We're building a tracked bomb disposal robot with a lifting arm and a gripper, driven by radio. Several police bomb squads have agreed to take the first units into training and then onto calls, so those have to get into their hands soon. After that I expect about 40 a year. We'll change things once the squads have used it, so please don't tie us to long-lead tooling where you can avoid it.

It has to go where a technician would walk: through a 900 mm clear doorway with the arm stowed, up stairs of 35 degrees with 180 mm risers, and along a street at 2.5 km/h or better. Leaving the arm aside, keep it under 1.3 m long in its compact driving stance, and aim for 150 kg. It must hold 10 kg level at 1.5 m in front of the hull, and grip things up to 200 mm wide. The operator needs a view from at least 1.4 m above the ground, but whatever carries that camera has to come down under 1.2 m for the van. It also carries the squads' disruptor, which has a 40 mm barrel, and fires it remotely. A stop, a lost radio link or a computer crash must make the firing circuit safe. The system voltage is 48 V, because the vans charge at 48 V and 10 A. I want three hours of mixed work on a charge, and IP65, since it will be hosed down.

We have a general machine shop with milling, turning, sheet metal, welding and printing. The usual outside firms do castings, forgings, mouldings, rubber, gears, heat treatment, coating and circuit boards.

**Design reasoning**

**What the stairs and the 10 kg ask for**

Two cases size the robot: the climb, and the arm held level with its load. I budget 172 kg: hull 42, drives 26, tracks 20, flippers 12, batteries 16, electronics 6, mast 9, turret and shoulder 20, the rest of the arm 21. That is already over the 150 kg wanted.

On 35° stairs with the payload, 182 kg needs 1,020 N against gravity and, at 15% rolling resistance, 220 N more. The arm straight out puts the payload 1,851 mm from the shoulder.

**Getting onto the first step**

The front axle sits 130 mm up, so a 180 mm riser meets the track above its centre and gives it nothing to climb. Tracks raised at the nose would climb, but within 1.3 m the ramp eats into the ground run. They also give no support when the arm reaches forward. I choose a flipper with its own belt outboard of each track, pivoting on the front axle and folding back beside the track. The wheelbase is 944 mm, three stair pitches of 314 mm.

Each track has a 1 kW braked gearmotor, geared 46:54 to give 115 N m at the hub. At the belt's 114.6 mm cord radius the pair pulls 2,000 N, against 1,240 N needed. At 440°/s the belt runs at 0.88 m/s.

A 250 N m actuator turns each flipper through a shaft inside the track's hub. Lifting the nose on the flipper tips takes about 640 N, or 205 N m each, if the centre of mass lies 345 mm behind the axle.

The rear wheel sits in a sliding fork. Moved 24 mm forward, it frees 48 mm of track for fitting.

**Where the arm stands**

With the turret amidships the payload would reach only about 1.26 m past the nose, short of 1.5 m. I put the turret over the front axle, which gives 1.75 m. The price is balance. Level and loaded, the arm tips forward with about 410 N m, and the rest of the robot holds back with an estimated 540. That is too little for a slope or a sudden stop, so the flippers must lie forward for full-reach lifts. They move the front support 638 mm ahead. The computer must keep the arm drawn in until the flippers' encoders show them there, and hold them there while it is out. The model has no such interlock yet, and how far the arm may reach without the flippers, on a slope, has to be worked out.

The forearm lies beside the upper arm and the hand beside the forearm, so neighbouring links clear each other when they fold.

**Joints that hold without power**

A gearmotor in line with the shoulder would add 235 mm to the joint's width and block the cable's way through its centre. A worm stage lets the motor lie beside the joint and leaves the shaft hollow. It passes only half the torque, which slow movements can afford. The motor brake holds the load.

| Axis | Needed, N m | Rated, N m |
|---|---|---|
| Turret, arm sideways on 35° | 232 | 245 |
| Shoulder | 405 | 535 |
| Elbow | 211 | 245 |
| Forearm roll, hand at right angles | about 57 | 64 |
| Wrist | 48 | 90 |
| Gripper roll, 10 kg held 250 mm off axis | 25 | 25 |

The shoulder figure is the elbow's 211, plus 22 kg × 9.81 × 0.695 m, plus 44 for the upper arm. The arm's own weight in these sums is an estimate.

Turret, elbow and wrist grip their worm wheels between sprung steel cones, which slip under a blow. At the elbow, 2 × 0.12 × 7.2 kN × 32 mm / sin 8° gives 400 N m. The shoulder is keyed instead, because a slip there would drop the whole arm.

Worms are case-hardened 16MnCr5 and wheels ductile iron. Tapered rollers carry shoulder, elbow and wrist, and a crossed-roller ring carries the turret. The links are 7075 tubes, 50 and 56 mm in diameter with 3 mm walls. At the shoulder's 670 N m peak the thinner one sees 147 MPa at its bored end, away from the screw holes. The holes raise that, so the peak stress there and the fatigue life have to be worked out before release.

**Jaws that stay parallel**

A ball screw pulls two parallelogram fingers, which open to 250 mm. With 3,200 N on the screw, each jaw gets 1,600 × 40/158, about 400 N at mid-travel and some 370 N when nearly shut. At a friction of 0.5, holding 10 kg takes 98 N. The disruptor clamps in a bracket on the forearm, bored 40.2 mm.

**Seeing over things, then fitting the van**

A fixed mast cannot meet both heights. A single 370 mm stage would reach 1.4 m and still fit the van. I take two 300 mm stages for a better view over cars and walls: they lift the lens to 1,567 mm and bring the head down to 1,046 mm, at the price of a second set of guides. The acetal guides are slit, so that they follow their tubes in heat and damp.

**Making forty a year and changing them**

The hull is welded from laser-cut and bent 5052 sheet with sawn bars and a milled nose frame. The bars that take the wheel and fork screws are 5083, which keeps strong threads beside the welds. The deck is 12.7 mm 6061, pocketed underneath to 3 mm.

Housings are milled, shafts and wheels turned, and covers cut from drawn tube. The shells round the shoulder and the camera head are printed in nylon powder. None of these needs a mould or a die, so they are quick to change. Worm wheels are ball-milled, which is slow, but avoids a hob matched to each worm. Only the track and the flipper belt need moulds.

**Power, cable and the firing line**

Two 48 V, 15 Ah packs hold 1,440 Wh, or 480 W over three hours. Steady driving needs about 320 W at 70% efficiency, plus some 80 W of electronics.

One 7 mm trunk carries power, data and video through 20 mm ways in the arm's joints as far as the wrist, and a 6 mm lead with power and data goes on to the hand. Slip rings serve the gripper's roll and the mast camera's pan and tilt. The motors, actuators, bearings, cameras, radio and firing module are bought.

The firing supply passes the stop button, a fuse, a relay and the arming switch. The relay holds only while the computer's watchdog and the operator's permit are both live. Otherwise the line is grounded and the firing module discharges.

**Building and opening it**

The hull is welded and painted first. Then come front axles, electronics, wheels and tracks, deck with turret, batteries, arm and mast. Shoulder, elbow and wrist are built on the bench and go on as units; the turret gets its worm and motor once the deck is down. Charging is through a deck socket. Changing packs means undoing twelve hatch screws and eight strap screws, so it is workshop work. A new track means taking off the flipper and its front wheel.

**Check against the brief**

- Doorway: met, 817 mm over the hub screws, with the gripper turned in line.
- Length: met, 1,183 mm with flippers folded and the mast camera looking ahead, at most about 1,230 mm as it turns.
- Mass: missed, about 172 kg against 150. I see no cheap way to save 22 kg: can the squads load and handle 172, or should I look for a lighter, costlier build?
- Stairs: pull is met; grip and balance are to be tested.
- Speed: met, 3.2 km/h.
- 10 kg at 1.5 m: shoulder, elbow, forearm roll and wrist torques are met at 1.75 m, with flippers forward. The turret's 245 N m against 232 rests on estimated weights, and the gripper roll has nothing to spare: both sums must be redone with weighed parts and measured friction before release, and a joint that falls short needs a stronger motor. Stability is to be tested.
- Grip width: met, 250 mm.
- View: met, 1,567 mm raised and 1,046 mm to the top when lowered.
- Disruptor: the barrel fits; its weight is in none of the sums above, so I need it from the squads; recoil is to be tested.
- Safe firing circuit: provided for; every fault is to be tested.
- 48 V charging: the current is met by the ratings. A fuse should carry at most three quarters of its rating for hours: 10 / 0.75 = 13.3 A. A 10 A socket and fuse would have nothing to spare, so both are rated at 15 A. To fill, the packs need about 55 V (15 cells at 3.65 V): do the vans' chargers go that high? Charging is to be tested.
- Three hours and IP65: to be tested.
- Tooling: met, except for the two rubber moulds. How soon the first units can come depends on these, on the changes listed below and on the bought drives, whose delivery times I have yet to ask.
- Forty a year: the processes suit it, but the machine hours aren't shown and have to be worked out, starting with worm wheel milling.

Trade-offs I accept, and what must change before release:

- The mast camera tilts only 30° down, so from full height its axis meets the floor 2.7 m ahead of the mast. Close work relies on the forearm camera.
- A blow on the upper arm reaches the shoulder's teeth unlimited, and that gear suits occasional full-reach lifts, not continuous ones. Broken teeth would drop the arm, so the wheel has to be sized for driving the arm into a wall at full speed, which may make the shoulder heavier. The model below has neither this wheel nor the joint stops that I ask for further down. It can't be released until it has both, and until the arm's reach without the flippers is worked out and the computer enforces it. The sums asked for above, on the arm tube's holes, the turret and the gripper roll, must be done by then too.
- The slip torques depend on friction, so turret, elbow and wrist are each set on the bench.
- The arm's joints have no hard stops. An overrun could hit someone or tear the trunk with its firing line, so every joint but the endless gripper roll needs a stop that withstands the loaded arm running into it at full speed, with the motor still driving.
- The hand's two-axis driver must fit a gearmotor-sized space and may need its own board.
- The screws at the flipper tips and on the grip screw rely on thread locker.

design.py (build123d, millimetres) builds the pieces and their assembly, and ends with product, the parts list, where each made piece names the folder of its shop programs. Part 1 of 5:

FILE: design.py
"""Tracked bomb disposal robot: two tracks, two flippers, a six-axis arm with gripper, and a telescopic camera mast.
x is the robot's left, y its rear, z up; the origin lies on the floor under the front axle."""

import math
from collections import defaultdict
from contextlib import contextmanager
from types import SimpleNamespace as Sizes

from build123d import *


# ---------------------------------------------------------------- general
EDGE = 0.5  # lead-in chamfer
PILOT = 0.05  # clearance of a spigot in its bore
TIGHT = 0.012  # a bearing's seat on its shaft, k5 to m5
SNUG = 0.02  # a bearing's seat in its housing, N7
SLIP = 0.03  # a keyed seat under its hub's bore
PITCH = {3: 0.5, 4: 0.7, 5: 0.8, 6: 1, 8: 1.25, 10: 1.5, 12: 1.75}  # ISO 261
CLEAR = {3: 3.4, 4: 4.5, 5: 5.5, 6: 6.6, 8: 9, 10: 11}  # ISO 273, medium
SUNK = {3: 6.5, 4: 8, 5: 9.5, 6: 11, 8: 14.5}  # counterbores for ISO 4762
PRESSURE_ANGLE = 20
BACKLASH = 0.1  # of the module
SHRINK = 0.02  # a keyed seat over its hub's bore, where the hub is pressed on
# DIN 6885 B, in pairs, of which one and a half are counted; the roll spindle's single key is of form A
HUB_KEY, PINION_KEY, CONE_KEY, SHOULDER_KEY = (8, 7, 22), (8, 7, 28), (10, 8, 22), (14, 9, 45)
LARGE_KEY, SMALL_KEY, ROLL_KEY = (5, 5, 16), (3, 3, 12), (5, 5, 12)
SQUARE_KEYS = HUB_KEY, PINION_KEY, CONE_KEY, SHOULDER_KEY, LARGE_KEY, SMALL_KEY, ROLL_KEY
KEY_CORNER, KEY_RUN_OUT = 1.7, 3  # of a square-ended key's seat

# ---------------------------------------------------------------- hull
HULL_X, PLATE, SHEET, THIN = 250, 12.7, 4.76, 2.66
INNER_X = HULL_X - SHEET
FLOOR_Z, DECK_Z = 55, 260
BILGE_Z, SIDE_TOP = FLOOR_Z + THIN, DECK_Z - PLATE
NOSE_Y, NOSE_SEAM, NOSE_BACK, NOSE_STEP, CHIN = -100, -76, -40, 203, 16
NOSE_WALL = 13
CHEEK_X, CHEEK_Z, CHEEK_ANGLE, BROW_X = 172, 178, 63, 100
CHEEK_TOP_Y = NOSE_Y + (SIDE_TOP - CHEEK_Z) / math.tan(math.radians(CHEEK_ANGLE))
TAIL_Y, TAIL_LOW, TAIL_HIGH, BEND_R = 1035, 50, 32, 8
DECK_END = TAIL_Y - TAIL_HIGH
BULKHEAD_Y = 368
FLOOR_BARS_Y, BAR_W, BAR_H = (482, 692, 770, 960), 14, 12
TOP_BAR, TOP_BAR_END = (12, 12), DECK_END - 1.6
SIDE_RIB, SIDE_RIB_FROM, REAR_RIB_Y, FORK_BAR_H = (14, 16), BILGE_Z + 5, 880, 44
EARTH_SCREW = (990, 205)
TAIL_BAR_Y = TOP_BAR_END - TOP_BAR[0] / 2
BAR_TOP = BILGE_Z + BAR_H
BATTERY, BATTERY_X, STRAP_SPAN = (130, 320, 105), 105, 80  # packs, straps and their screws pass the hatch
BATTERY_Y, POLES_AT, POLES_H = sum(FLOOR_BARS_Y[:2]) / 2, 140, 12
STRAP_T, STRAP_W, STRAP_R, STRAP_FOOT = 1.9, 25, 3, 88
TRAY, MOUNT_X, MOUNT_H = (450, 220), 215, 15
DECK_SCREWS_Y = (10, 110, 350, 480, 610, 740, 850, 990)
DECK_SCREWS_X = (-150, -50, 50, 150)
BROW_SCREWS = [(x, -50) for x in (-200, -125, 125, 200)] + [(x, -93) for x in (-75, 75)]  # the front pair holds the seam shut under the turret
HATCH, HATCH_Y, HATCH_LAP, GASKET_T = (440, 455, 14), 622, 26, 1.5
FRONT_HATCH, FRONT_HATCH_Y, FRONT_LAP = (340, 220), 225, 22
WASHER = (5.3, 10, 1)  # ISO 7089 M5: in the holes of the closed-cell gaskets it stops their squeeze at a third
PANEL, PANEL_AT = (350, 110, 16), (60, 935)
PANEL_HOLES = {"knob": (-140, 0, 12), "main": (-80, 15, 22), "stop": (-15, 5, 22), "socket": (35, 12, 20), "toggle": (80, 8, 12), "antenna": (143, 15, 12)}
NOSE_PANEL_T, WINDOW_Z, WINDOW_D, BULGE = 8, 182, 76, 10
LIGHT_X, LIGHT_Z, LIGHT_BEZEL, LIGHT_LENS = 131, 118, (126, 22), (112, 10)
LENS_T = 2
SENSOR_Z, SPEAKER_AT, NOSE_BLANKS = 105, (-95, 167), {26: (95, 167), 17: (52, 124)}
RAIL_W, RAIL_T, RAIL_Z, RAIL_R, RAIL_END = 22, 10, 312, 25, 216
RAIL_X, RAIL_SCREWS = HULL_X - RAIL_W / 2, (18, 46)
POST_SCREWS_Y, REST_W, COVER_T = (225, 290), 40, 1.52
POST_COVER_SCREWS = [(178, 8), (191, 33), (226, 55), (274, 55), (305, 30), (313, 8)]

# ---------------------------------------------------------------- running gear
AXLE_Z, WHEELBASE, FLIPPER_RUN = 130, 944, 638
TRACK_X, FLIPPER_X, WHEEL_W = 294, 362, 56
TOOTH_H, TOOTH_R, CARCASS = 4, 8, 7
BELT_PITCH, CORD_AT = 22.5, 2.5  # belts and wheels are pitched on the cord, which lies so far under a belt's inner face
FRONT_TEETH, REAR_TEETH = 32, 22  # both front wheels have the same number, so track and flipper belt run at one speed
FRONT_RIM, REAR_RIM = (teeth * BELT_PITCH / math.tau - CORD_AT for teeth in (FRONT_TEETH, REAR_TEETH))
HORN_W, HORN_H, HORN_L, GUIDE_PLAY = 10, 14, (17, 9), 1  # the track's guide horns run in a groove of every wheel
TRACK = Sizes(big=FRONT_RIM, small=REAR_RIM, run=WHEELBASE, width=72, rib=22, horns=True, tread=AXLE_Z - FRONT_RIM - CARCASS, teeth=111, cleats=111, cleat=(15, 11))
BELT = Sizes(big=FRONT_RIM, small=45.5, run=FLIPPER_RUN, width=40, rib=8, horns=False, tread=6, teeth=80, cleats=160, cleat=(6.5, 4.5))
REAR_Z = AXLE_Z - TRACK.big + TRACK.small
RIB_Z = AXLE_Z - TRACK.big + TOOTH_H  # the road wheels run on the track's rib, astride its horns
ROAD_R, ROAD_WHEELS_Y, MID_R, MID_WHEEL_Y = 52, (385, 560), 70, 715
IDLER_HUB, IDLER_WEB, IDLER_RIM, IDLER_CHEEK = 50, 4, 3, 2.5
FLIPPER_L = math.hypot(FLIPPER_RUN, BELT.big - BELT.small)
FLIPPER_DROOP = math.degrees(math.atan2(BELT.big - BELT.small, FLIPPER_RUN))
SKID_T, SKID_W, SKID_RUN, SKID_SCREWS = 8, 36, (165, 545), (195, 300, 405, 515)
FRAME_FROM, FRAME_TO, FRAME_HALF, FRAME_BOSS, JACK_AT = 138, 560, 15, 21, 451
FRAME_FACE, FRAME_RAIL = 11, 12
PLATE_SCREWS = [(154, y) for y in (-62, 0, 62)]
TIP_SCREWS = [(x, y) for x in (500, 540) for y in (-16, 16)]
FORK_FROM, FORK_HALF, FORK_FOOT, FORK_BODY = -128, 44, 14, 30  # from the rear axle; half width; the foot's thickness; half height
FORK_CHEEK, FORK_GUIDE, FORK_TOE = 19, (12, 50), (30, 16)  # half height; side and length; length and height
FORK_SLACK, FORK_TAKE_UP = 24, 6  # forward it frees 48 of track, and the horns need 43 to cross the rear wheel's rim
FORK_CLAMP_AT, FORK_CLAMP = -110, (16, 46)
FORK_SLOTS = [(FORK_CLAMP_AT, -13), (FORK_CLAMP_AT, 13)]
JACK_OUT, JACK_LUG_T, JACK_FACE = 8, 12, FORK_FROM - FORK_SLACK - 5  # the jack screw's axis from the hull; the lug that its head bears on
HUB_NOSE, HUB_PCD, FLIPPER_SHAFT_D, HEXAGON = 54, 76, 35, 30
HEXAGON_PLAY = 0.12  # across the flats, in the actuator's socket
CASE_FROM, CASE_R, CASE_BOSS, MOTOR_PLATE_T = 162, 68, 106, 10
TRACK_MODULE, TRACK_GEAR, TRACK_PINION, GEAR_BORE = 2, 54, 46, 54
TRACK_CENTRES = TRACK_MODULE * (TRACK_GEAR + TRACK_PINION) / 2

# ---------------------------------------------------------------- arm
TURRET_Y, TURRET_WORM_Z, SHOULDER_Z = -15, 330, 515
UPPER_ARM, FOREARM, ROLL_AT = 695, 712, 346
LEAN, DIP, GRIPPER_TURN = 38.5, 44.5, 80  # upper arm from upright, forearm below level, gripper about its axis
SHOULDER_X, UPPER_X, FOREARM_X = -55, -230, -110
TUBE_OFFSET = 50  # from a worm's plane to the tube that carries its housing
ELBOW_X, WRIST_X = UPPER_X + TUBE_OFFSET, FOREARM_X - TUBE_OFFSET
WRIST_FLANGE, HAND_HALF = 77, 36
HAND_X = WRIST_X - WRIST_FLANGE - HAND_HALF
THIN_TUBE, THICK_TUBE, TUBE_WALL = 50, 56, 3
PLUG_COLLAR, SPIGOT, PLUG_PCD, PLUG_PILOT = 7, 62, 33, 24
PLUG_SCREW_L, PLUG_THREAD = {THIN_TUBE: 80, THICK_TUBE: 50}, 11
SOCKET_CUT = 0.5  # a tube's end is bored so much over its drawn size
TUBE_SCREWS, TUBE_SCREW_AT = 3, 19
TRUNK_WAY = 20  # passes the trunk's plug, 18 across its corners
COUPLER_AT, MOTOR_CLAMP_AT = 335, 382
ROLL_D, ROLL_FROM, ROLL_ACTUATOR, ROLL_OUTPUT, BRACKET_D = 100, 255, 90, 68, 108
TURRET_FOOT, TURRET_PCD, TURRET_PILOT, TURRET_SEAM = 190, 168, 130, -8
NECK_D, NECK_PCD, NECK_FROM, SHOULDER_FOOT = 84, 68, 51, 97
CAMERA_AT, LAMP_AT, TOOL_AT, BRACKET_FROM, BRACKET_L = (67, 52), (0, 74), (58, -52), 262, 70

# Worm stages, in a frame whose z is the joint's axis, with the worm along x at y = centres
BIG = Sizes(name="Large", module=3.5, d=31.5, thread=44, face=11.5, bearing=(17, 40, 12), half=66, box=26, bolt=20.5, screw=4, bell=44, flange=8,
            collar=(78, 20), end=(70, 5), cover=70, wall=1.5, motor=50, stub=16, key=LARGE_KEY, run_out=0, coupling=26, tight=TIGHT, lead_at=28.5, lead=6, way=(18, 10), well=11)
SMALL = Sizes(name="Small", module=2, d=18, thread=30, face=7, bearing=(10, 26, 8), half=46, box=18, bolt=13.5, screw=3, bell=34, flange=5,
              collar=(49.5, 6), end=(54, 24), cover=48, wall=1.5, motor=32, stub=9, key=SMALL_KEY, run_out=KEY_RUN_OUT, coupling=17, tight=0.01, lead_at=18.5, lead=5, way=(16, 8.5), well=10)
WORM_PILOT, SHIM_T = 6, 0.61
WHEEL_HALF, CONE_FROM, CONE_TO, CONE_ANGLE = 11.5, 1, 12.5, 8  # turret, elbow and wrist grip their wheel between two sprung cones
WHEEL_HUB_D, WHEEL_HUB_TO = 72, 36  # the shoulder's wheel carries the whole arm, and is keyed
RACE_FROM, RACE_TO, NIP = 24, 40, 0.2  # the turret's crossed-roller bearing; what clamps a ring or hub stops short by the nip
CAVITY_FLOOR, REAR_SEAT, REAR_BEARING_W, REAR_SEAL, ROOM_FLOOR = -15, -30, 14, (45, 55, 4), -36
NUT_H, MAGNET_H, TURRET_SEAL = 8, 6, (90, 110, 8)
LID_AT, LID_T, STANDOFF, JOINT_STANDOFF = -80, 3, 12, 10
BOARD_D, BOARD_PCD, BOARD_T, BOARD_HOLE = 76, 66, 1.6, TRUNK_WAY
SOCKET_R, TRUNK_IN, TRUNK_OUT, MOTOR_OUT, MATED_H = 21, 0, -65, 65, 17.6  # the joint board's connectors
FEEDBACK_R = 27  # the socket for the motor's brake and encoder lies outside the one for its phases
SENSOR_R = 22  # just outside the magnet's rim its field turns with it: 62 mT along the radius, 45 across
# Disc springs, DIN 2093, two in series. A wheel slips at 2 x 0.12 x force x cone radius / sin 8: 400 and 130 N m.
# The large springs pass over the keys, which measure 45.1 across their corners. The wrist's keys go in after the springs, and end 0.7 short of the free stack.
C90 = Sizes(name="Disc spring 90", d=90, bore=46, t=2.5, free=5.7, fitted=3.7, kN=7.2)
C70 = Sizes(name="Disc spring 70", d=70, bore=40.5, t=1.8, free=4, fitted=2.95, kN=2.9)
TURRET = Sizes(name="Turret", worm=BIG, teeth=27, r=71, top=RACE_TO + 2, cavity=110, room=61, seat=38, key=CONE_KEY, key_at=0, cone=32, spring=C90, cover=331,
               pcd=131, cap_screw=5, cap_angles=[22.5 + 45 * k for k in range(8)], watts=150)
SHOULDER = Sizes(name="Shoulder", worm=BIG, teeth=31, r=74, top=29, cavity=119, room=48, seat=50, key=SHOULDER_KEY, key_at=11.5, cover=311,
                 pcd=134, cap_screw=6, cap_angles=[0, 45, 135, 180, 225, 270, 315], watts=250,
                 bearing=(60, 95, 23), bearing_at=94, seal=(70, 90, 10), flange=98, flange_t=12, flange_pcd=82, flange_screw=8)
ELBOW = Sizes(name="Elbow", worm=BIG, teeth=27, r=62, top=29, cavity=105, room=50, seat=38, key=CONE_KEY, key_at=0, cone=32, spring=C90, cover=241,
              pcd=114, cap_screw=5, cap_angles=[60 * k for k in range(6)], watts=150,
              bearing=(40, 62, 15), bearing_at=23, seal=(45, 62, 7), flange=67, flange_t=9, flange_pcd=54, flange_screw=6)
WRIST = Sizes(name="Wrist", worm=SMALL, teeth=33, r=48, top=24, cavity=73, room=41, seat=38, key=CONE_KEY, key_at=-1.3, cone=26, spring=C70, cover=231,
              pcd=84, cap_screw=4, cap_angles=[60 * k for k in range(6)], watts=60,
              bearing=(40, 62, 15), bearing_at=34, seal=(45, 62, 7), flange=88, flange_t=18)
HUB_ANGLES, BREATHER_ANGLE = (45, 90, 135, 225, 270, 315), 247.5

# ---------------------------------------------------------------- hand, from the wrist axis
HAND_TOP, HAND_BOTTOM, HAND_CAP, HAND_PLATE_T, HAND_CASE_T = 88, -72, 26, 10, 24
ROLL_MODULE, ROLL_GEAR, ROLL_PINION = 1.5, 50, 30
LOBE_Y = ROLL_MODULE * (ROLL_GEAR + ROLL_PINION) / 2
PALM_Z, PALM_H, PALM_HALF, PALM_PLATE = -142, 16, 16, 6.35
KNUCKLE_Z, INNER_PIVOT, OUTER_PIVOT = -208, 62, 95
FINGER_L, FINGER_T, FINGER_LEAN, TIP_L, JAW_INSET = 158, 16, 4.5, 104, 20
CRANK, DRIVE_LINK, YOKE_PIN, PIN_D, BUSH_D = 40, 22, 23, 6, 8
KNUCKLE_HALF, KNUCKLE_BUSH_L = PALM_HALF - 0.2, 8  # a bush at each end of a knuckle's eye, next to the palm plate
JAW_OPENING = 250
SCREW_D, SCREW_LEAD, NUT_D, NUT_BODY, NUT_THREAD = 12, 4, 25.5, 24, 10  # the ball screw and its nut
STOP_WASHER, STOP_SCREW = (6.4, 17, 3), 6  # DIN 7349 M6, which ends the ball nut's travel
PAD_L, PAD_T = 52, 2  # rubber facing of the jaws

# ---------------------------------------------------------------- mast, from the deck
MAST_AT, MAST_STROKE, MAST_PCD = (-188, 928), 300, 84
MAST_TUBES = [Sizes(d=110, wall=2, start=8, end=438, collar=136), Sizes(d=94, wall=3, start=36, end=485, collar=118), Sizes(d=78, wall=3, start=83, end=532, collar=102)]
GUIDE_L, COLLAR_GRIP = 51, 30
BUSH_PLAY, RING_PLAY, GUIDE_SLIT, BUSH_SCREWS = 0.2, 0.35, 4, 6  # room for the acetal in cold, heat and damp; a raised stage rocks by under 3 mrad each way
HONE = 0.2  # taken off the drawn wall where a guide ring runs
PAN_SCREWS_Z = (-24, -6)
HEAD_Z, HEAD_FROM, HEAD_TO, HEAD_HALF, HEAD_H, HEAD_SEAM, TILT_Z = 588, -76, 40, 40, 148, -52, 110
CAMERA_BOX = Sizes(front=-50, rear=125, low=-30, high=48, width=60)
ANTENNA_BASE, ANTENNA_TOP = 125, 810

BEARINGS = {  # bore, outside, width, grams
    "6004": ("deep-groove ball bearing 6004-2RS C3", 20, 42, 12, 69),
    "6012": ("deep-groove ball bearing 6012-2RS", 60, 95, 18, 420),
    "6911": ("deep-groove ball bearing 6911-2RS", 55, 80, 13, 185),
    "6809": ("thin-section ball bearing 6809-2RS", 45, 58, 7, 40),
    "7203": ("angular-contact ball bearing 7203 B-2RS", 17, 40, 12, 65),
    "7000": ("angular-contact ball bearing 7000 B-2RS", 10, 26, 8, 20),
    "3201": ("double-row angular-contact ball bearing 3201-2RS", 12, 32, 15.9, 56),
    "32907": ("tapered roller bearing 32907", 35, 55, 14, 120),
    "32908": ("tapered roller bearing 32908", 40, 62, 15, 160),
    "32012": ("tapered roller bearing 32012 X", 60, 95, 23, 590),
    "8016": ("sealed crossed-roller bearing RB 8016 UU", 80, 120, 16, 700),
}


# ================================================================ sketches
def polar(r, angle, at=(0, 0)):
    return at[0] + r * math.cos(math.radians(angle)), at[1] + r * math.sin(math.radians(angle))


def around(pcd, count, first=0, at=(0, 0)):
    return [polar(pcd / 2, first + 360 * k / count, at) for k in range(count)]


def on_circle(pcd, angles):
    return [polar(pcd / 2, angle) for angle in angles]


def corners(x, y, at=(0, 0)):
    return [(at[0] + i * x, at[1] + j * y) for i, j in ((1, 1), (-1, 1), (-1, -1), (1, -1))]


def both_sides(points):
    """Points right of the centre line, and their mirror images in reverse order."""
    return [*points, *[(-p[0], *p[1:]) for p in reversed(points)]]


def border(width, length, across, along, at=(0, 0)):
    """Evenly spaced points round a rectangle."""
    return [(at[0] + width * (i / (across - 1) - 0.5), at[1] + length * (j / (along - 1) - 0.5))
            for i in range(across) for j in range(along) if i in (0, across - 1) or j in (0, along - 1)]


def disc(d, *points):
    with BuildSketch() as sketch:
        with Locations(*(points or [(0, 0)])):
            Circle(d / 2)
    return sketch.sketch


def rect(width, height, r=0, *points):
    with BuildSketch() as sketch:
        with Locations(*(points or [(0, 0)])):
            RectangleRounded(width, height, r) if r else Rectangle(width, height)
    return sketch.sketch


def slot(length, width, *points, turn=0):
    with BuildSketch() as sketch:
        with Locations(*(points or [(0, 0)])):
            SlotOverall(length, width, rotation=turn)
    return sketch.sketch


def hexagon(flats, *points):
    with BuildSketch() as sketch:
        with Locations(*(points or [(0, 0)])):
            RegularPolygon(flats / 2, 6, major_radius=False)
    return sketch.sketch


def flatted(d, flat):
    """A round with one flat, so far from its centre."""
    return disc(d) - rect(d, d, 0, (flat + d / 2, 0))


def path_face(turns):
    """A face from corners, each a point or the three points of an arc, with straight lines between them."""
    edges = [Edge.make_three_point_arc(*turn) for turn in turns if len(turn) == 3]
    edges += [Edge.make_line(a[-1], b[0]) for a, b in zip(turns, turns[1:] + turns[:1]) if (Vector(a[-1]) - Vector(b[0])).length > 1e-6]
    face = Face(Wire.combine(edges)[0])
    return Sketch([face if face.normal_at().Z > 0 else -face])


def outline(*points):
    """A polygon of corners (x, y) or (x, y, radius)."""
    turns = []
    for before, corner, after in zip(points[-1:] + points[:-1], points, points[1:] + points[:1]):
        at = Vector(corner[:2])
        if len(corner) == 2:
            turns.append([at])
            continue
        u, v = (Vector(before[:2]) - at).normalized(), (Vector(after[:2]) - at).normalized()
        r, half = corner[2], math.radians(u.get_angle(v)) / 2
        turns.append([at + u * r / math.tan(half), at + (u + v).normalized() * (r / math.sin(half) - r), at + v * r / math.tan(half)])
    return path_face(turns)


def wrap(*circles):
    """The band round circles (x, y, radius), taken anticlockwise; a negative radius is a hollow."""
    normals = [math.degrees(math.atan2(b[1] - a[1], b[0] - a[0]) - math.acos((a[2] - b[2]) / math.dist(a[:2], b[:2])))
               for a, b in zip(circles, circles[1:] + circles[:1])]
    return path_face([[polar(c[2], start + (end - start) % math.copysign(360, c[2]) * k, c) for k in (0, 0.5, 1)]
                      for c, start, end in zip(circles, normals[-1:] + normals[:-1], normals)])


def blend(r, *sketches, lands=()):
    """Smooth outlines joined into one, less the lands that stand in it, with a cutter's radius where they meet."""
    with BuildSketch() as sketch:
        for each in sketches:
            add(each)
        for each in lands:
            add(each, mode=Mode.SUBTRACT)
        fillet([v for v in sketch.vertices() if sum(rim.distance_to(v) < 1e-4 for each in (*sketches, *lands) for rim in each.wires()) > 1], r)
    return sketch.sketch


def involute_teeth(module, teeth):
    """A spur outline with one tooth on +x."""
    pitch_r = module * teeth / 2
    base, root, tip = pitch_r * math.cos(math.radians(PRESSURE_ANGLE)), pitch_r - 1.25 * module, pitch_r + module

    def half(r):
        unrolled = lambda radius: math.tan(a := math.acos(min(base / radius, 1))) - a
        return math.degrees((math.pi / 2 - BACKLASH) / teeth + unrolled(pitch_r) - unrolled(r))

    flank = [max(base, root), (max(base, root) + tip) / 2 - module / 8, tip]
    turns = []
    for k in range(teeth):
        mid, gap = 360 * k / teeth, 360 * (k + 0.5) / teeth
        turns += [[polar(r, mid - half(r)) for r in flank], [polar(tip, mid + s * half(tip)) for s in (-1, 0, 1)],
                  [polar(r, mid + half(r)) for r in reversed(flank)], [polar(root, gap + s * (180 / teeth - half(root))) for s in (-1, 0, 1)]]
    return path_face(turns)


# ================================================================ features
# A sketch across z lies in (x, y), across x in (y, z), across y in (x, z). Holes run from their mouth to their end.
WAY = {"x": Vector(1, 0, 0), "y": Vector(0, 1, 0), "z": Vector(0, 0, 1)}


def across(axis, level):
    if isinstance(axis, Plane):
        return axis.offset(level)
    return {"x": Plane.YZ.offset(level), "y": Plane.XZ.offset(-level), "z": Plane.XY.offset(level)}[axis]


def along(axis):
    return axis.z_dir if isinstance(axis, Plane) else WAY[axis]


def pad(sketch, start, end, axis="z", mode=Mode.ADD):
    extrude(across(axis, start) * sketch, amount=end - start, dir=along(axis), mode=mode)


def cut(sketch, start, end, axis="z"):
    pad(sketch, start, end, axis, Mode.SUBTRACT)


def holes(points, d, start, end, axis="z"):
    cut(disc(d, *points), start, end, axis)


def tapped(points, size, start, end, axis="z", through=False):
    """Threads at their major diameter; a blind one is drilled two pitches deeper."""
    holes(points, size, start, end, axis)
    if not through:
        holes(points, round(size - PITCH[size] + 0.01, 1), end, end + math.copysign(2 * PITCH[size], end - start), axis)


def counterbored(points, size, start, seat, end, axis="z"):
    holes(points, CLEAR[size], start, end, axis)
    holes(points, SUNK[size], start, seat, axis)


def spun(profile, plane=Plane.XY, mode=Mode.ADD):
    """Revolves corners (radius, height) about a plane's normal."""
    revolve(plane * (Plane.XZ * outline(*profile)), Axis(plane.origin, plane.z_dir), mode=mode)


def mouth(point, start, end, axis):
    return Plane(across(axis, start).from_local_coords(point), z_dir=along(axis) * math.copysign(1, end - start))


def bore(d, start, end, axis="z", at=(0, 0), lead=EDGE):
    """A seat with a lead-in."""
    depth = abs(end - start)
    spun([(0, 0), (d / 2 + lead, 0), (d / 2, lead), (d / 2, depth), (0, depth)], mouth(at, start, end, axis), Mode.SUBTRACT)


def countersunk(points, size, start, end, axis="z"):
    """For ISO 10642."""
    for point in points:
        bore(CLEAR[size], start, end, axis, point, (2.24 * size - CLEAR[size]) / 2)


def turned(start, outside, inside=0, edge=EDGE):
    """A turned body from steps (diameter, up to z), with its outer corners chamfered. inside: steps, or one bore."""
    def steps(rows):
        levels = [start] + [z for _, z in rows]
        return [Vector(d / 2, z) for (d, _), low, high in zip(rows, levels, levels[1:]) for z in (low, high)]

    ring = steps(outside) + steps(inside if isinstance(inside, list) else [(inside, outside[-1][1])])[::-1]
    profile = []
    for before, at, after in zip(ring[-1:] + ring[:-1], ring, ring[1:] + ring[:1]):
        u, v = before - at, after - at
        size = min(edge, 0.4 * u.length, 0.4 * v.length)
        profile += [at + u.normalized() * size, at + v.normalized() * size] if size and at.X and v.cross(u).Z > 0 else [at]
    spun([(p.X, p.Y) for p in profile])


def bevel(part, level, size, axis=Axis.Z):
    """Chamfers the outer rim of the faces at that level."""
    faces = part.faces().filter_by(axis).filter_by_position(axis, level - 0.01, level + 0.01)
    chamfer([edge for face in faces for edge in face.outer_wire().edges()], size)


def screw_heads(points, size, at, side, axis):
    """Button heads that a printed shell has in one with it."""
    d, height = HEADS["Button"][size]
    pad(disc(d, *points), at, at + side * height, axis)
    cut(hexagon(KEY_SIZES["Button"][size], *points), at + side * height, at + side * 0.5, axis)


def key_depth(key):
    """Depth of the seat in the shaft, DIN 6885."""
    return {3: 1.8, 4: 2.5, 5: 3, 6: 3.5, 7: 4, 8: 5, 9: 5.5}[key[1]]


def key_sides(key):
    return (1, -1) if key in SQUARE_KEYS else (1,)


def key_seat(d, key, middle, run_out=0):
    """run_out: how much further the seat goes on, through the shaft's end."""
    corner = min(KEY_CORNER, 0.45 * key[0])
    if key in SQUARE_KEYS:
        pocket = rect(key[0], key[2] + 2 * corner + abs(run_out), corner, (0, middle + run_out / 2))
    else:
        pocket = slot(key[2], key[0], (0, middle), turn=90)
    for side in key_sides(key):
        cut(pocket, side * (d / 2 + 3), side * (d / 2 - key_depth(key)), "x")


def keyway_top(d, key):
    return d / 2 - key_depth(key) + key[1] + 0.3


def keyway(d, key, start, end):
    top = keyway_top(d, key)
    cut(rect(top, key[0], 0, *[(side * top / 2, 0) for side in key_sides(key)]), start, end)


# ================================================================ hull
CHEEK = Plane((0, NOSE_Y, CHEEK_Z), (1, 0, 0), (0, *polar(1, CHEEK_ANGLE + 90)))
NOSE_SCREWS = both_sides([(44, 81), (132, 81), (220, 81), (222, 162), (170, 162), (128, 193), (84, 228), (36, 238)])
CASE_SCREWS = on_circle(125, (95, 150, 210, 265)) + [(60, 62), (60, -62)] + [polar(60, angle, (TRACK_CENTRES, 0)) for angle in (-60, 60)]
CASE_HOLD, CASE_BOLTS = CASE_SCREWS[4:6], CASE_SCREWS[:4] + CASE_SCREWS[6:]  # two hold the case alone, six run through it into the motor plate
CASE_DOWELS = [(-62.5, 0), (TRACK_CENTRES + 60, 0)]
DRIVER_AT, DRIVER_H, DRIVER_SCREWS = (270, 150), 38, corners(72, 45)
AXLE_SCREWS = [*[(y, RIB_Z + ROAD_R) for y in ROAD_WHEELS_Y], (MID_WHEEL_Y, RIB_Z + MID_R)]
FORK_SCREWS = [(WHEELBASE + y, REAR_Z + z) for y, z in FORK_SLOTS]
LIGHT_BOARD, LIGHT_SCREWS = (146, 30), [(-68, 0), (68, 0)]
CAMERA_SCREWS, CAMERA_FLANGE = [(-26, 0), (26, 0)], 8.5
REAR_CAMERA_Z = 165
HATCH_SCREWS = border(HATCH[0] - 32, HATCH[1] - 32, 4, 4)
FRONT_HATCH_SCREWS = border(FRONT_HATCH[0] - FRONT_LAP, FRONT_HATCH[1] - FRONT_LAP, 3, 3)
PANEL_SCREWS = border(PANEL[0] - 20, PANEL[1] - 20, 3, 2)
GUARD_SCREWS = [(0, -22), (0, 22)]
ANTENNA_SCREWS = around(30, 3, 90)
TURRET_SCREWS = on_circle(TURRET_PCD, [270 + s * a for a in (16, 47, 78, 110) for s in (1, -1)])
WORM_BOX_SCREWS = both_sides([(60, 86)])  # from under the deck, they hold down the side of the turret's foot that has no flange
TRAY_MOUNTS = corners(MOUNT_X, (FLOOR_BARS_Y[3] - FLOOR_BARS_Y[2]) / 2)
UNITS = {  # on the electronics tray: place, length, width, height
    "Computer": ((-118, -45), 150, 105, 55), "Radio": ((140, 65), 100, 65, 32), "Network switch": ((-135, 62), 110, 65, 28), "Contactor": ((0, 65), 90, 60, 58)}
POWER_BOARD, POWER_BOARD_AT = (170, 100), (90, -45)
POWER_BOARD_SCREWS = border(POWER_BOARD[0] - 10, POWER_BOARD[1] - 10, 3, 2)
POWER_SOCKETS = {  # x, y, ways; no two are alike, so each lead latches only in its own
    "contactor": (-63.5, 38, 8), "stop": (-20, 38, 5), "arming": (20, 38, 3), "radio": (62, 38, 2),
    "arm": (-62, -38, 10), "lights": (-20, -38, 4), "computer": (20, -38, 12), "mast": (62, -38, 6)}
LIGHT_SOCKET = (50, 8)


def shifted(points, by):
    return [(x + by[0], y + by[1]) for x, y in points]


def unit_screws(name):
    _, length, width, _ = UNITS[name]
    return corners(length / 2 + 7, width / 2 - 8)[::2]


def make_side_plate():
    """Flat, in the robot's (y, z)."""
    with BuildPart() as part:
        pad(outline((NOSE_BACK, FLOOR_Z), (TAIL_Y - TAIL_LOW, FLOOR_Z, BEND_R + THIN), (TAIL_Y, FLOOR_Z + TAIL_LOW, BEND_R + THIN),
                    (TAIL_Y, SIDE_TOP - TAIL_HIGH, BEND_R + THIN), (DECK_END, SIDE_TOP), (NOSE_BACK, SIDE_TOP),
                    (NOSE_BACK, NOSE_STEP), (NOSE_SEAM, NOSE_STEP), (NOSE_SEAM, FLOOR_Z)), 0, SHEET)
        holes([(0, AXLE_Z)], CASE_BOSS + 0.6, 0, SHEET)
        holes(shifted(CASE_SCREWS, (0, AXLE_Z)), CLEAR[6], 0, SHEET)
        holes(AXLE_SCREWS + FORK_SCREWS, CLEAR[8], 0, SHEET)
        holes([EARTH_SCREW], CLEAR[6], 0, SHEET)
        holes(shifted(DRIVER_SCREWS, DRIVER_AT), CLEAR[5], 0, SHEET)
    return part.part


def make_top_bar():
    """Stiffens a side plate's upper edge and takes the deck's screws."""
    with BuildPart() as part:
        pad(rect(*TOP_BAR), NOSE_BACK, TOP_BAR_END, "y")
        tapped([(0, y) for y in DECK_SCREWS_Y], 6, TOP_BAR[1] / 2, -TOP_BAR[1] / 2, through=True)
    return part.part


def make_tail_bar():
    """Closes the seam between the tail and the deck's rear edge."""
    with BuildPart() as part:
        pad(rect(*TOP_BAR), TOP_BAR[0] - INNER_X, INNER_X - TOP_BAR[0], "x")
        tapped([(x, 0) for x in DECK_SCREWS_X], 6, TOP_BAR[1] / 2, -TOP_BAR[1] / 2, through=True)
    return part.part


def make_fork_guide():
    """Takes the rear wheel's load off the fork's clamp screws."""
    with BuildPart() as part:
        pad(rect(*FORK_GUIDE), -FORK_GUIDE[0] / 2, FORK_GUIDE[0] / 2)
    return part.part


def make_side_rib():
    """Stands inside a side plate, and carries a wheel's overhung load to floor and deck. One thread is for a road wheel, one for a mid wheel."""
    half = SIDE_RIB[0] / 2
    with BuildPart() as part:
        pad(rect(*SIDE_RIB), SIDE_RIB_FROM, SIDE_TOP - TOP_BAR[1])
        tapped([(0, RIB_Z + r) for r in (ROAD_R, MID_R)], 8, half, -half, "x", through=True)
    return part.part


def make_fork_bar():
    """Lies behind the tension fork, and carries the track's pull to the two rear ribs."""
    half = SIDE_RIB[0] / 2
    with BuildPart() as part:
        pad(rect(REAR_RIB_Y - MID_WHEEL_Y - SIDE_RIB[1], FORK_BAR_H, 0, ((REAR_RIB_Y + MID_WHEEL_Y) / 2, REAR_Z)), -half, half, "x")
        tapped(FORK_SCREWS, 8, half, -half, "x", through=True)
    return part.part


def make_belly():
    """Floor and tail in one bent plate."""
    inset, lip = THIN * math.tan(math.radians(22.5)), THIN / math.sqrt(2)
    low, high, r = FLOOR_Z + TAIL_LOW, SIDE_TOP - TAIL_HIGH, BEND_R + THIN
    with BuildPart() as part:
        pad(outline((NOSE_SEAM, FLOOR_Z), (TAIL_Y - TAIL_LOW, FLOOR_Z, r), (TAIL_Y, low, r), (TAIL_Y, high, r), (DECK_END + 0.3, SIDE_TOP - 0.3),
                    (DECK_END + 0.3 - lip, SIDE_TOP - 0.3 - lip), (TAIL_Y - THIN, high - inset, BEND_R), (TAIL_Y - THIN, low + inset, BEND_R),
                    (TAIL_Y - TAIL_LOW - inset, BILGE_Z, BEND_R), (NOSE_SEAM, BILGE_Z)), -INNER_X, INNER_X, "x")
        holes([(0, REAR_CAMERA_Z)], 25, TAIL_Y, TAIL_Y - THIN, "y")
        holes(shifted(CAMERA_SCREWS, (0, REAR_CAMERA_Z)), CLEAR[5], TAIL_Y, TAIL_Y - THIN, "y")
    return part.part


def make_bulkhead():
    """Flat, in the robot's (x, z)."""
    beside, under = INNER_X - TOP_BAR[0] - 0.5, SIDE_TOP - TOP_BAR[1] - 0.5
    with BuildPart() as part:
        pad(outline(*both_sides([(INNER_X - 8, BILGE_Z), (INNER_X, BILGE_Z + 8), (INNER_X, under), (beside, under), (beside, SIDE_TOP)])), 0, PLATE)
        cut(rect(460, 152, 35, (0, 147)), 0, PLATE)
        tapped([(x, PLATE / 2) for x in DECK_SCREWS_X], 6, SIDE_TOP, SIDE_TOP - 14, "y")
    return part.part


def facet(side):
    """Corners of the triangle between the nose's brow and its sloping cheek."""
    return [Vector(side * BROW_X, NOSE_Y, SIDE_TOP), Vector(side * CHEEK_X, NOSE_Y, CHEEK_Z), Vector(side * CHEEK_X, CHEEK_TOP_Y, SIDE_TOP)]


def make_nose_frame():
    with BuildPart() as part:
        pad(outline((NOSE_Y, FLOOR_Z + CHIN), (NOSE_Y + CHIN, FLOOR_Z), (NOSE_SEAM, FLOOR_Z), (NOSE_SEAM, NOSE_STEP), (NOSE_BACK, NOSE_STEP),
                    (NOSE_BACK, SIDE_TOP), (NOSE_Y, SIDE_TOP)), -HULL_X, HULL_X, "x")
        for side in (1, -1):
            cut(outline((NOSE_Y, CHEEK_Z), (CHEEK_TOP_Y, SIDE_TOP), (NOSE_Y, SIDE_TOP)), side * CHEEK_X, side * HULL_X, "x")
            brow, *cheek = facet(side)
            loft([Face(Wire.make_polygon([*cheek, (side * CHEEK_X, NOSE_Y, SIDE_TOP)])), Vertex(*brow)], ruled=True, mode=Mode.SUBTRACT)
        cut(outline(*both_sides([(214, 90, 12), (214, 152, 12), (160, 152, 12), (74, 222, 12)])), NOSE_Y, NOSE_BACK, "y")
        cut(rect(428, 60, 12, (0, 197)), NOSE_BACK, NOSE_SEAM, "y")
        cut(outline(*both_sides([(237, 68, 12), (237, 186, 12), (178, 186, 12), (134, 227, 12)])), NOSE_SEAM, NOSE_Y + NOSE_WALL, "y")
        cut(rect(200, 40, 11, (0, -66)), SIDE_TOP, SIDE_TOP - 16)
        tapped(NOSE_SCREWS, 5, NOSE_Y, NOSE_Y + 10, "y")
        tapped(BROW_SCREWS, 6, SIDE_TOP, SIDE_TOP - 14)
        tapped([(s * RAIL_X, v) for s in (1, -1) for v in RAIL_SCREWS], 6, 0, -12, CHEEK)
    return part.part


def make_floor_bar():
    with BuildPart() as part:
        pad(rect(2 * INNER_X - 12, BAR_W), 0, BAR_H)
        tapped([(s * x, 0) for s in (1, -1) for x in (BATTERY_X - STRAP_SPAN, BATTERY_X + STRAP_SPAN, MOUNT_X)], 6, 0, BAR_H, through=True)
    return part.part


def make_jack_lug():
    with BuildPart() as part:
        pad(outline((0, -10), (FORK_FOOT, -8, 3), (FORK_FOOT, 8, 3), (0, 10)), 0, JACK_LUG_T)
    return part.part


def deck_screws():
    sides = [(s * (INNER_X - TOP_BAR[0] / 2), y) for s in (1, -1) for y in DECK_SCREWS_Y]
    return sides + [(x, y) for x in DECK_SCREWS_X for y in (BULKHEAD_Y, TAIL_BAR_Y)] + BROW_SCREWS


def post_screws():
    return [(s * x, y) for s in (1, -1) for x in (RAIL_X, HULL_X - RAIL_W - REST_W / 2) for y in POST_SCREWS_Y]


def under_turret(points):
    """Points of the turret's foot, in the deck's (x, y)."""
    return [(-y, x + TURRET_Y) for x, y in points]


def make_deck():
    cheek_y = CHEEK_TOP_Y + 7
    pockets = [(108, 228, -32, 32), (108, 228, 42, 105), (167, 228, 113, 212), (167, 228, 303, 356), (4, 150, 332, 357), (4, 228, 379, 402), (211, 229, 410, 838)]
    with BuildPart() as part:
        pad(outline(*both_sides([(BROW_X - 10, NOSE_Y - NOSE_PANEL_T, 10), (CHEEK_X, cheek_y, 10), (HULL_X, cheek_y, 2), (HULL_X, DECK_END, 2)])), 0, PLATE)
        holes([(0, TURRET_Y)], TURRET_PILOT + 0.6, 0, PLATE)
        holes([MAST_AT], 70, 0, PLATE)
        cut(rect(HATCH[0] - 2 * HATCH_LAP, HATCH[1] - 2 * HATCH_LAP, 12, (0, HATCH_Y)), 0, PLATE)
        cut(rect(FRONT_HATCH[0] - 2 * FRONT_LAP, FRONT_HATCH[1] - 2 * FRONT_LAP, 12, (0, FRONT_HATCH_Y)), 0, PLATE)
        cut(rect(PANEL[0] - 30, PANEL[1] - 40, 12, PANEL_AT), 0, PLATE)
        for left, right, front, rear in pockets:
            cut(rect(right - left, rear - front, 8, *[(s * (left + right) / 2, (front + rear) / 2) for s in (1, -1)]), 0, PLATE - 3)
        cut(rect(350, 37, 8, (53, 863.5)), 0, PLATE - 3)
        holes(deck_screws(), CLEAR[6], 0, PLATE)
        countersunk(post_screws() + under_turret(WORM_BOX_SCREWS), 6, 0, PLATE)
        tapped(under_turret(TURRET_SCREWS), 8, 0, PLATE, through=True)
        tapped(around(MAST_PCD, 6, 0, MAST_AT), 6, 0, PLATE, through=True)
        tapped(shifted(HATCH_SCREWS, (0, HATCH_Y)) + shifted(FRONT_HATCH_SCREWS, (0, FRONT_HATCH_Y)) + shifted(PANEL_SCREWS, PANEL_AT), 5, 0, PLATE, through=True)
    return part.part


def make_battery_hatch():
    width, length, height = HATCH
    with BuildPart() as part:
        pad(rect(width, length, 24), 0, height)
        bevel(part, height, 5)
        cut(rect(width / 2 - HATCH_LAP - 4, length / 2 - HATCH_LAP - 4, 12, *corners(width / 4 - HATCH_LAP / 2 + 2, length / 4 - HATCH_LAP / 2 + 2)), 0, height - 2.5)
        cut(slot(116, 13, *[(k * (width - 32) / 3, s * (length / 2 - 14)) for k in (-1, 0, 1) for s in (1, -1)]), 0, height - 2.5)
        cut(slot(120, 13, *[(s * (width / 2 - 14), k * (length - 32) / 3) for k in (-1, 0, 1) for s in (1, -1)], turn=90), 0, height - 2.5)
        counterbored(HATCH_SCREWS, 5, height, height - 5, 0)
    return part.part


def make_gasket(width, length, r, lap, points):
    with BuildPart() as part:
        pad(rect(width - 2, length - 2, r), 0, GASKET_T)
        cut(rect(width - 2 * lap, length - 2 * lap, 12), 0, GASKET_T)
        holes(points, WASHER[1], 0, GASKET_T)
    return part.part


def make_hatch_gasket():
    return make_gasket(*HATCH[:2], 23, HATCH_LAP, HATCH_SCREWS)


def make_front_gasket():
    return make_gasket(*FRONT_HATCH, 13, FRONT_LAP, FRONT_HATCH_SCREWS)


def make_front_hatch():
    with BuildPart() as part:
        pad(rect(*FRONT_HATCH, 14), 0, THIN)
        holes(FRONT_HATCH_SCREWS, CLEAR[5], 0, THIN)
    return part.part


def make_switch_panel():
    width, length, height = PANEL
    with BuildPart() as part:
        pad(rect(width, length, 10), 0, height)
        bevel(part, height, 4)
        cut(rect(width - 74, length - 34, 12, (-20, 0)) + rect(110, length - 18, 12, (-95, 0), (63, 0)), 0, height - 6)
        for x, y, d in PANEL_HOLES.values():
            holes([(x, y)], d + 0.5, height, 0)
        counterbored(PANEL_SCREWS, 5, height, height - 6, 0)
        tapped(shifted(GUARD_SCREWS, PANEL_HOLES["toggle"]), 4, height, height - 6, through=True)
        tapped(shifted(ANTENNA_SCREWS, PANEL_HOLES["antenna"]), 4, height, height - 9)
    return part.part


def make_switch_guard():
    with BuildPart() as part:
        pad(outline((-36, 0), (36, 0), (28, 26, 8), (-28, 26, 8)), -20, 20, "x")
        cut(rect(30, 80), 4, 26)
        holes([(0, 0)], 22, 4, 0)
        holes(GUARD_SCREWS, CLEAR[4], 4, 0)
        holes([(-18, 17), (18, 17)], 6, 20, -20, "x")
    return part.part


def post_outline():
    """In the robot's y, and up from the deck."""
    step = RAIL_Z - DECK_Z
    return outline((165, 0), (325, 0), (312, 34, 10), (278, step + RAIL_T + 1, 10), (RAIL_END + 1, step + RAIL_T + 1, 2), (RAIL_END + 1, step), (192, step))


def make_rail_post():
    """Stands on the deck's left edge; the rail ends on its step. It is hollow behind its cover."""
    step, face = RAIL_Z - DECK_Z, RAIL_W / 2 - COVER_T
    with BuildPart() as part:
        pad(post_outline(), -RAIL_W / 2, face, "x")
        cut(outline((233, 5, 5), (282, 5, 5), (282, 21, 5), (304, 21, 5), (276, 48, 5), (224, 48, 5), (194, 21, 5), (233, 21, 5)), face, 3 - RAIL_W / 2, "x")
        tapped(POST_COVER_SCREWS, 4, face, face - 8, "x")
        tapped([(0, y) for y in POST_SCREWS_Y], 6, 0, 14)
        tapped([(0, RAIL_END - 11)], 6, step, step - 12)
    return part.part


def make_right_rail_post():
    with BuildPart() as part:
        add(make_rail_post())
        mirror(about=Plane.YZ, mode=Mode.REPLACE)
    return part.part


def make_post_cover():
    with BuildPart() as part:
        pad(post_outline(), 0, COVER_T)
        holes(POST_COVER_SCREWS, CLEAR[4], 0, COVER_T)
    return part.part


def make_arm_rest():
    with BuildPart() as part:
        pad(outline((170, 0), (320, 0), (308, 30, 10), (282, 50, 10), (228, 50, 10)), -REST_W / 2, REST_W / 2, "x")
        cut(rect(34, 52, 7, (0, sum(POST_SCREWS_Y) / 2)), 0, 45)
        cut(rect(34, 22, 7, (0, 207)), 0, 18)
        tapped([(0, y) for y in POST_SCREWS_Y], 6, 0, 14)
    return part.part


def rail_corner():
    """Where the rail's sloping underside would meet its level one, as a distance up the cheek."""
    return (RAIL_Z - CHEEK_Z) / math.sin(math.radians(CHEEK_ANGLE))


def make_rail():
    side = lambda up, out: tuple(CHEEK.from_local_coords((0, up, out)))[1:]
    outer = rail_corner() + RAIL_T * math.tan(math.radians(CHEEK_ANGLE / 2))
    with BuildPart() as part:
        pad(outline(side(4, 0), (*side(rail_corner(), 0), RAIL_R), (RAIL_END, RAIL_Z), (RAIL_END, RAIL_Z + RAIL_T),
                    (*side(outer, RAIL_T), RAIL_R + RAIL_T), side(4, RAIL_T)), -RAIL_W / 2, RAIL_W / 2, "x")
        holes([(0, v) for v in RAIL_SCREWS], CLEAR[6], RAIL_T, 0, CHEEK)
        holes([(0, RAIL_END - 11)], CLEAR[6], RAIL_Z + RAIL_T, RAIL_Z)
    return part.part

def make_nose_panel():
    """In the robot's (x, z), face up."""
    face, top = NOSE_PANEL_T, NOSE_PANEL_T + BULGE
    lights = [(s * LIGHT_X, LIGHT_Z) for s in (1, -1)]
    with BuildPart() as part:
        pad(outline(*both_sides([(234, FLOOR_Z + CHIN + 1, 6), (234, CHEEK_Z - 3, 6), (CHEEK_X - 2, CHEEK_Z - 3, 12), (BROW_X - 6, SIDE_TOP - 0.5, 6)])), 0, face)
        bevel(part, face, 2)
        pad(wrap((0, SENSOR_Z + 6, 28), (0, WINDOW_Z, 48)), face, top)
        bevel(part, top, 5)
        bore(WINDOW_D, top, 4, at=(0, WINDOW_Z))
        holes([(0, WINDOW_Z)], 25, 4, 0)
        tapped(shifted(CAMERA_SCREWS, (0, WINDOW_Z)), 3, 4, 0, through=True)
        tapped([(0, SENSOR_Z)], 18, top, 0, through=True)
        cut(rect(LIGHT_BEZEL[0] + 0.2, LIGHT_BEZEL[1] + 0.2, 5.1, *lights), face, face - 3)
        cut(rect(LIGHT_LENS[0] - 4, LIGHT_LENS[1] + 2, 5.1, *lights), face, 0)
        tapped([p for light in lights for p in shifted(LIGHT_SCREWS, light)], 3, 0, 5)
        for side in (1, -1):
            cut(outline((side * 38, 137, 7), (side * 172, 137, 7), (side * 72, 218, 7), (side * 38, 218, 7)), 0, face - 3)
        holes(NOSE_SCREWS, CLEAR[5], face, 0)
        holes([SPEAKER_AT, *around(10, 6, 0, SPEAKER_AT), *around(20, 12, 0, SPEAKER_AT)], 2.4, face, 0)
        for d, at in NOSE_BLANKS.items():
            cut(disc(d, at), face, face - 0.6)
    return part.part


def make_window_bezel():
    with BuildPart() as part:
        turned(0, [(WINDOW_D - 0.1, 14)], [(68.4, 4), (60, 14)], edge=1)
    return part.part


def make_light_bezel():
    with BuildPart() as part:
        pad(rect(*LIGHT_BEZEL, 5), 0, THIN)
        cut(rect(*LIGHT_LENS, 2), 0, THIN)
    return part.part


def make_light_lens():
    """Fills the panel's recess behind the bezel, and is bonded all round the slot on a land 5 wide."""
    with BuildPart() as part:
        pad(rect(*LIGHT_BEZEL, 5), 0, LENS_T)
    return part.part


def make_light_board():
    with BuildPart() as part:
        pad(rect(*LIGHT_BOARD, 2), 0, BOARD_T)
        holes(LIGHT_SCREWS, 3.2, 0, BOARD_T)
    return part.part


def make_power_board():
    with BuildPart() as part:
        pad(rect(*POWER_BOARD, 2), 0, BOARD_T)
        holes(POWER_BOARD_SCREWS, 3.2, 0, BOARD_T)
    return part.part


def make_battery_strap():
    leg, top, r = BATTERY[0] / 2 - 1, BATTERY[2] - 2, STRAP_R + STRAP_T
    under = both_sides([(STRAP_FOOT, 0), (leg, 0, r), (leg, top, STRAP_R)])
    over = both_sides([(STRAP_FOOT, STRAP_T), (leg + STRAP_T, STRAP_T, STRAP_R), (leg + STRAP_T, top + STRAP_T, r)])
    with BuildPart() as part:
        pad(outline(*under, *reversed(over)), -STRAP_W / 2, STRAP_W / 2, "y")
        holes([(STRAP_SPAN, 0), (-STRAP_SPAN, 0)], 7, 0, STRAP_T)
    return part.part


def make_electronics_tray():
    with BuildPart() as part:
        pad(rect(*TRAY, 10), 0, SHEET)
        for at, length, width, *_ in [*UNITS.values(), (POWER_BOARD_AT, *POWER_BOARD)]:
            cut(rect(length - 12, width - 24, 8, at), 0, SHEET)
        holes(TRAY_MOUNTS, CLEAR[6], 0, SHEET)
        tapped([p for name, unit in UNITS.items() for p in shifted(unit_screws(name), unit[0])], 4, 0, SHEET, through=True)
        tapped(shifted(POWER_BOARD_SCREWS, POWER_BOARD_AT), 3, 0, SHEET, through=True)
    return part.part


def make_antenna_base():
    with BuildPart() as part:
        turned(0, [(42, 5), (22, ANTENNA_BASE - 32), (19, ANTENNA_BASE - 27), (22, ANTENNA_BASE)], [(10, ANTENNA_BASE - 20), (12, ANTENNA_BASE)], edge=1)
        holes(ANTENNA_SCREWS, CLEAR[4], 0, 5)
    return part.part


# ================================================================ front axle: z runs outward from the robot's middle, x to the rear
GEAR_FROM, GEAR_FACE, GEAR_TO, HUB_FLANGE, HUB_FACE = 179, 16, 201, 256, 272
HUB_KEY_AT = (GEAR_FROM + GEAR_TO + 1) / 2
PINION_FROM, PINION_TO, PINION_BORE, PINION_HUB = 157, 189, 25, 42
WHEEL_FROM, WHEEL_TO = TRACK_X - WHEEL_W / 2, TRACK_X + WHEEL_W / 2
SPOKED_FROM, SPOKED_TO = FLIPPER_X - 18, FLIPPER_X + 18
FLIPPER_PLATE_AT, FLIPPER_PLATE_T = FLIPPER_X + FRAME_BOSS, 18
PLATE_HUB_D, PLATE_HUB_L = 50, 22  # reaches into the spoked wheel
HEXAGON_FROM = FLIPPER_PLATE_AT - PLATE_HUB_L
HUB_FROM, HUB_END, NEEDLE_L = 168, HEXAGON_FROM - 2, 20
WHEEL_SCREWS, SLEEVE_D, SLEEVE_SEAT, WHEEL_SCREW_AT = around(HUB_PCD, 6, 30), 14, 4, SPOKED_TO - 14
MOTOR_FACE = CASE_FROM - MOTOR_PLATE_T
ACTUATOR_SCREWS, TRACK_MOTOR_SCREWS = around(94, 6, 30), around(65, 4, 45)


def case_outline(r=CASE_R):
    return slot(TRACK_CENTRES + 2 * r, 2 * r, (TRACK_CENTRES / 2, 0))


def make_drive_case():
    with BuildPart() as part:
        pad(case_outline(), CASE_FROM, GEAR_TO + 7)
        pad((blend(7, disc(CASE_BOSS + 8), disc(17, *CASE_SCREWS[:4])) + disc(15, *CASE_SCREWS[4:])) & case_outline(), GEAR_TO + 7, INNER_X)
        pad(disc(CASE_BOSS), INNER_X, 254)
        bevel(part, 254, 1)
        cut(blend(7.5, case_outline(CASE_R - 5), lands=[disc(11, *CASE_BOLTS, *CASE_DOWELS)]), CASE_FROM, GEAR_TO + 2)
        bore(80 - SNUG, GEAR_TO + 2, GEAR_TO + 15)
        bore(95 - SNUG, 254, 226)
        holes([(0, 0)], 78, 226, 221)
        holes([(0, 0)], 72, 221, GEAR_TO + 15)
        tapped(CASE_HOLD, 6, INNER_X, INNER_X - 14)
        holes(CASE_BOLTS, CLEAR[6], INNER_X, CASE_FROM)
        holes(CASE_DOWELS, 5.1, CASE_FROM, CASE_FROM + 9)
    return part.part


def make_motor_plate():
    with BuildPart() as part:
        pad(case_outline(), MOTOR_FACE, CASE_FROM)
        bore(70, MOTOR_FACE, CASE_FROM)
        bore(50, MOTOR_FACE, CASE_FROM, at=(TRACK_CENTRES, 0))
        tapped(CASE_BOLTS, 6, MOTOR_FACE, CASE_FROM, through=True)
        holes(CASE_DOWELS, 5, MOTOR_FACE, CASE_FROM)
        holes(ACTUATOR_SCREWS + shifted(TRACK_MOTOR_SCREWS, (TRACK_CENTRES, 0)), CLEAR[6], MOTOR_FACE, CASE_FROM)
    return part.part


def make_wheel_hub():
    """M52 x 1.5 for the locknut; seats for gear, two bearings and seal; needle bearings in both ends."""
    with BuildPart() as part:
        turned(HUB_FROM, [(52, 176), (49.6, GEAR_FROM + 1), (GEAR_BORE - SLIP, GEAR_TO + 2.5), (55 + TIGHT, 227), (60 + TIGHT, 244), (65, HUB_FLANGE), (96, HUB_FACE), (HUB_NOSE - PILOT, HUB_END)],
               [(42 - 2 * SNUG, HUB_FROM + NEEDLE_L), (41, HUB_END - NEEDLE_L), (42 - 2 * SNUG, HUB_END)])  # R7 for drawn cups
        key_seat(GEAR_BORE, HUB_KEY, HUB_KEY_AT)
        tapped(WHEEL_SCREWS, 8, HUB_FACE, HUB_FLANGE, through=True)
        holes(WHEEL_SCREWS, SLEEVE_D, HUB_FACE, HUB_FACE - SLEEVE_SEAT)
    return part.part


def make_ring(d, outside, length):
    with BuildPart() as part:
        turned(0, [(outside, length)], d, edge=0.3)
    return part.part


def make_hub_spacer():
    return make_ring(55.2, 66, 10)


def make_wheel_sleeve():
    """Seated in hub and spoked wheel: it takes its screw's clamp off the acetal, and drives the track's wheel as a pin."""
    return make_ring(CLEAR[8], SLEEVE_D - SLIP, SPOKED_FROM - HUB_FACE + 2 * SLEEVE_SEAT)


def make_thrust_washer():
    return make_ring(FLIPPER_SHAFT_D + 0.3, 50, 2.8)


def make_track_gear():
    with BuildPart() as part:
        pad(involute_teeth(TRACK_MODULE, TRACK_GEAR), GEAR_FROM, GEAR_FROM + GEAR_FACE)
        pad(disc(65), GEAR_FROM + GEAR_FACE, GEAR_TO + 2)
        holes(around(81, 12, 15), 14, GEAR_FROM, GEAR_FROM + GEAR_FACE)
        bore(GEAR_BORE, GEAR_TO + 2, GEAR_FROM)
        keyway(GEAR_BORE, HUB_KEY, GEAR_FROM, GEAR_TO + 2)
    return part.part


def make_track_pinion():
    """Slides on by hand, so no press loads the gearmotor's bearings; the end screw clamps it to the shaft's shoulder.
    Its two keys see 62 MPa at the rated 98 N m and 124 at the peak."""
    with BuildPart() as part:
        pad(involute_teeth(TRACK_MODULE, TRACK_PINION), GEAR_FROM, GEAR_FROM + GEAR_FACE)
        pad(disc(PINION_HUB), PINION_FROM, GEAR_FROM)
        bore(PINION_BORE, PINION_FROM, PINION_TO)
        bore(78, GEAR_FROM + GEAR_FACE, PINION_TO)
        holes(around(59, 10, 18), 14, GEAR_FROM, GEAR_TO)
        keyway(PINION_BORE, PINION_KEY, PINION_FROM, PINION_TO)
    return part.part


def make_end_washer():
    return make_ring(CLEAR[8], 26, 3)


def make_flipper_shaft():
    """Full hexagons at both ends: at 400 N m they press with 70 MPa in the plate's hub and 120 in the actuator."""
    end = FLIPPER_PLATE_AT + FLIPPER_PLATE_T - 0.5
    with BuildPart() as part:
        turned(138, [(FLIPPER_SHAFT_D, 161), (48, 165), (FLIPPER_SHAFT_D - 0.02, end)])
        holes([(0, 0)], 24, 138, 321)
        for start, stop, play in ((138, 161, HEXAGON_PLAY), (HEXAGON_FROM, end, SLIP)):
            cut(disc(40) - hexagon(HEXAGON - play), start, stop)
        tapped([(0, 0)], 8, end, end - 16)
    return part.part


def make_hub_washer():
    return make_ring(CLEAR[8], 40, 3)


def tooth_gaps(r, count, start, end):
    """Round seats for a belt's inner teeth, one of them at the bottom."""
    holes(around(2 * (r + TOOTH_R - TOOTH_H), count, -90), 2 * TOOTH_R + 0.6, start, end)


def rim_steps(belt, r, middle, end):
    """A rim with the grooves for a belt's rib and horns."""
    rib, horn, floor = belt.rib / 2 + GUIDE_PLAY, HORN_W / 2 + GUIDE_PLAY, 2 * (r - TOOTH_H - GUIDE_PLAY)
    horns = [(floor, middle - horn), (2 * (r - HORN_H - GUIDE_PLAY), middle + horn)] if belt.horns else []
    return [(2 * r, middle - rib), *horns, (floor, middle + rib), (2 * r, end)]


def windows(count, inner, outer, spoke, r, first=0):
    """The openings between straight spokes."""
    half = 180 / count
    apex = (spoke / 2 / math.sin(math.radians(half)), 0)
    with BuildSketch() as one:
        add(outline(apex, polar(2 * outer, -half, apex), polar(2 * outer, half, apex)))
        Circle(outer, mode=Mode.INTERSECT)
        Circle(inner, mode=Mode.SUBTRACT)
        fillet([v for v in one.vertices() if abs(v.Y) > 0.01], r)
    with BuildSketch() as sketch:
        with PolarLocations(0, count, first):
            add(one.sketch)
    return sketch.sketch


def make_drive_wheel():
    with BuildPart() as part:
        turned(WHEEL_FROM, [*rim_steps(TRACK, TRACK.big, TRACK_X, WHEEL_TO), (98, SPOKED_FROM)], HUB_NOSE)
        for face, web in ((WHEEL_FROM, TRACK_X - 10), (WHEEL_TO, TRACK_X + 10)):
            cut(disc(204) - disc(98), face, web)
        cut(disc(204), WHEEL_FROM, HUB_FACE)
        cut(windows(8, 52, 93, 12, 10.5), WHEEL_FROM, WHEEL_TO)
        tooth_gaps(TRACK.big, FRONT_TEETH, WHEEL_FROM, WHEEL_TO)
        holes(WHEEL_SCREWS, SLEEVE_D, SPOKED_FROM, WHEEL_FROM)
    return part.part
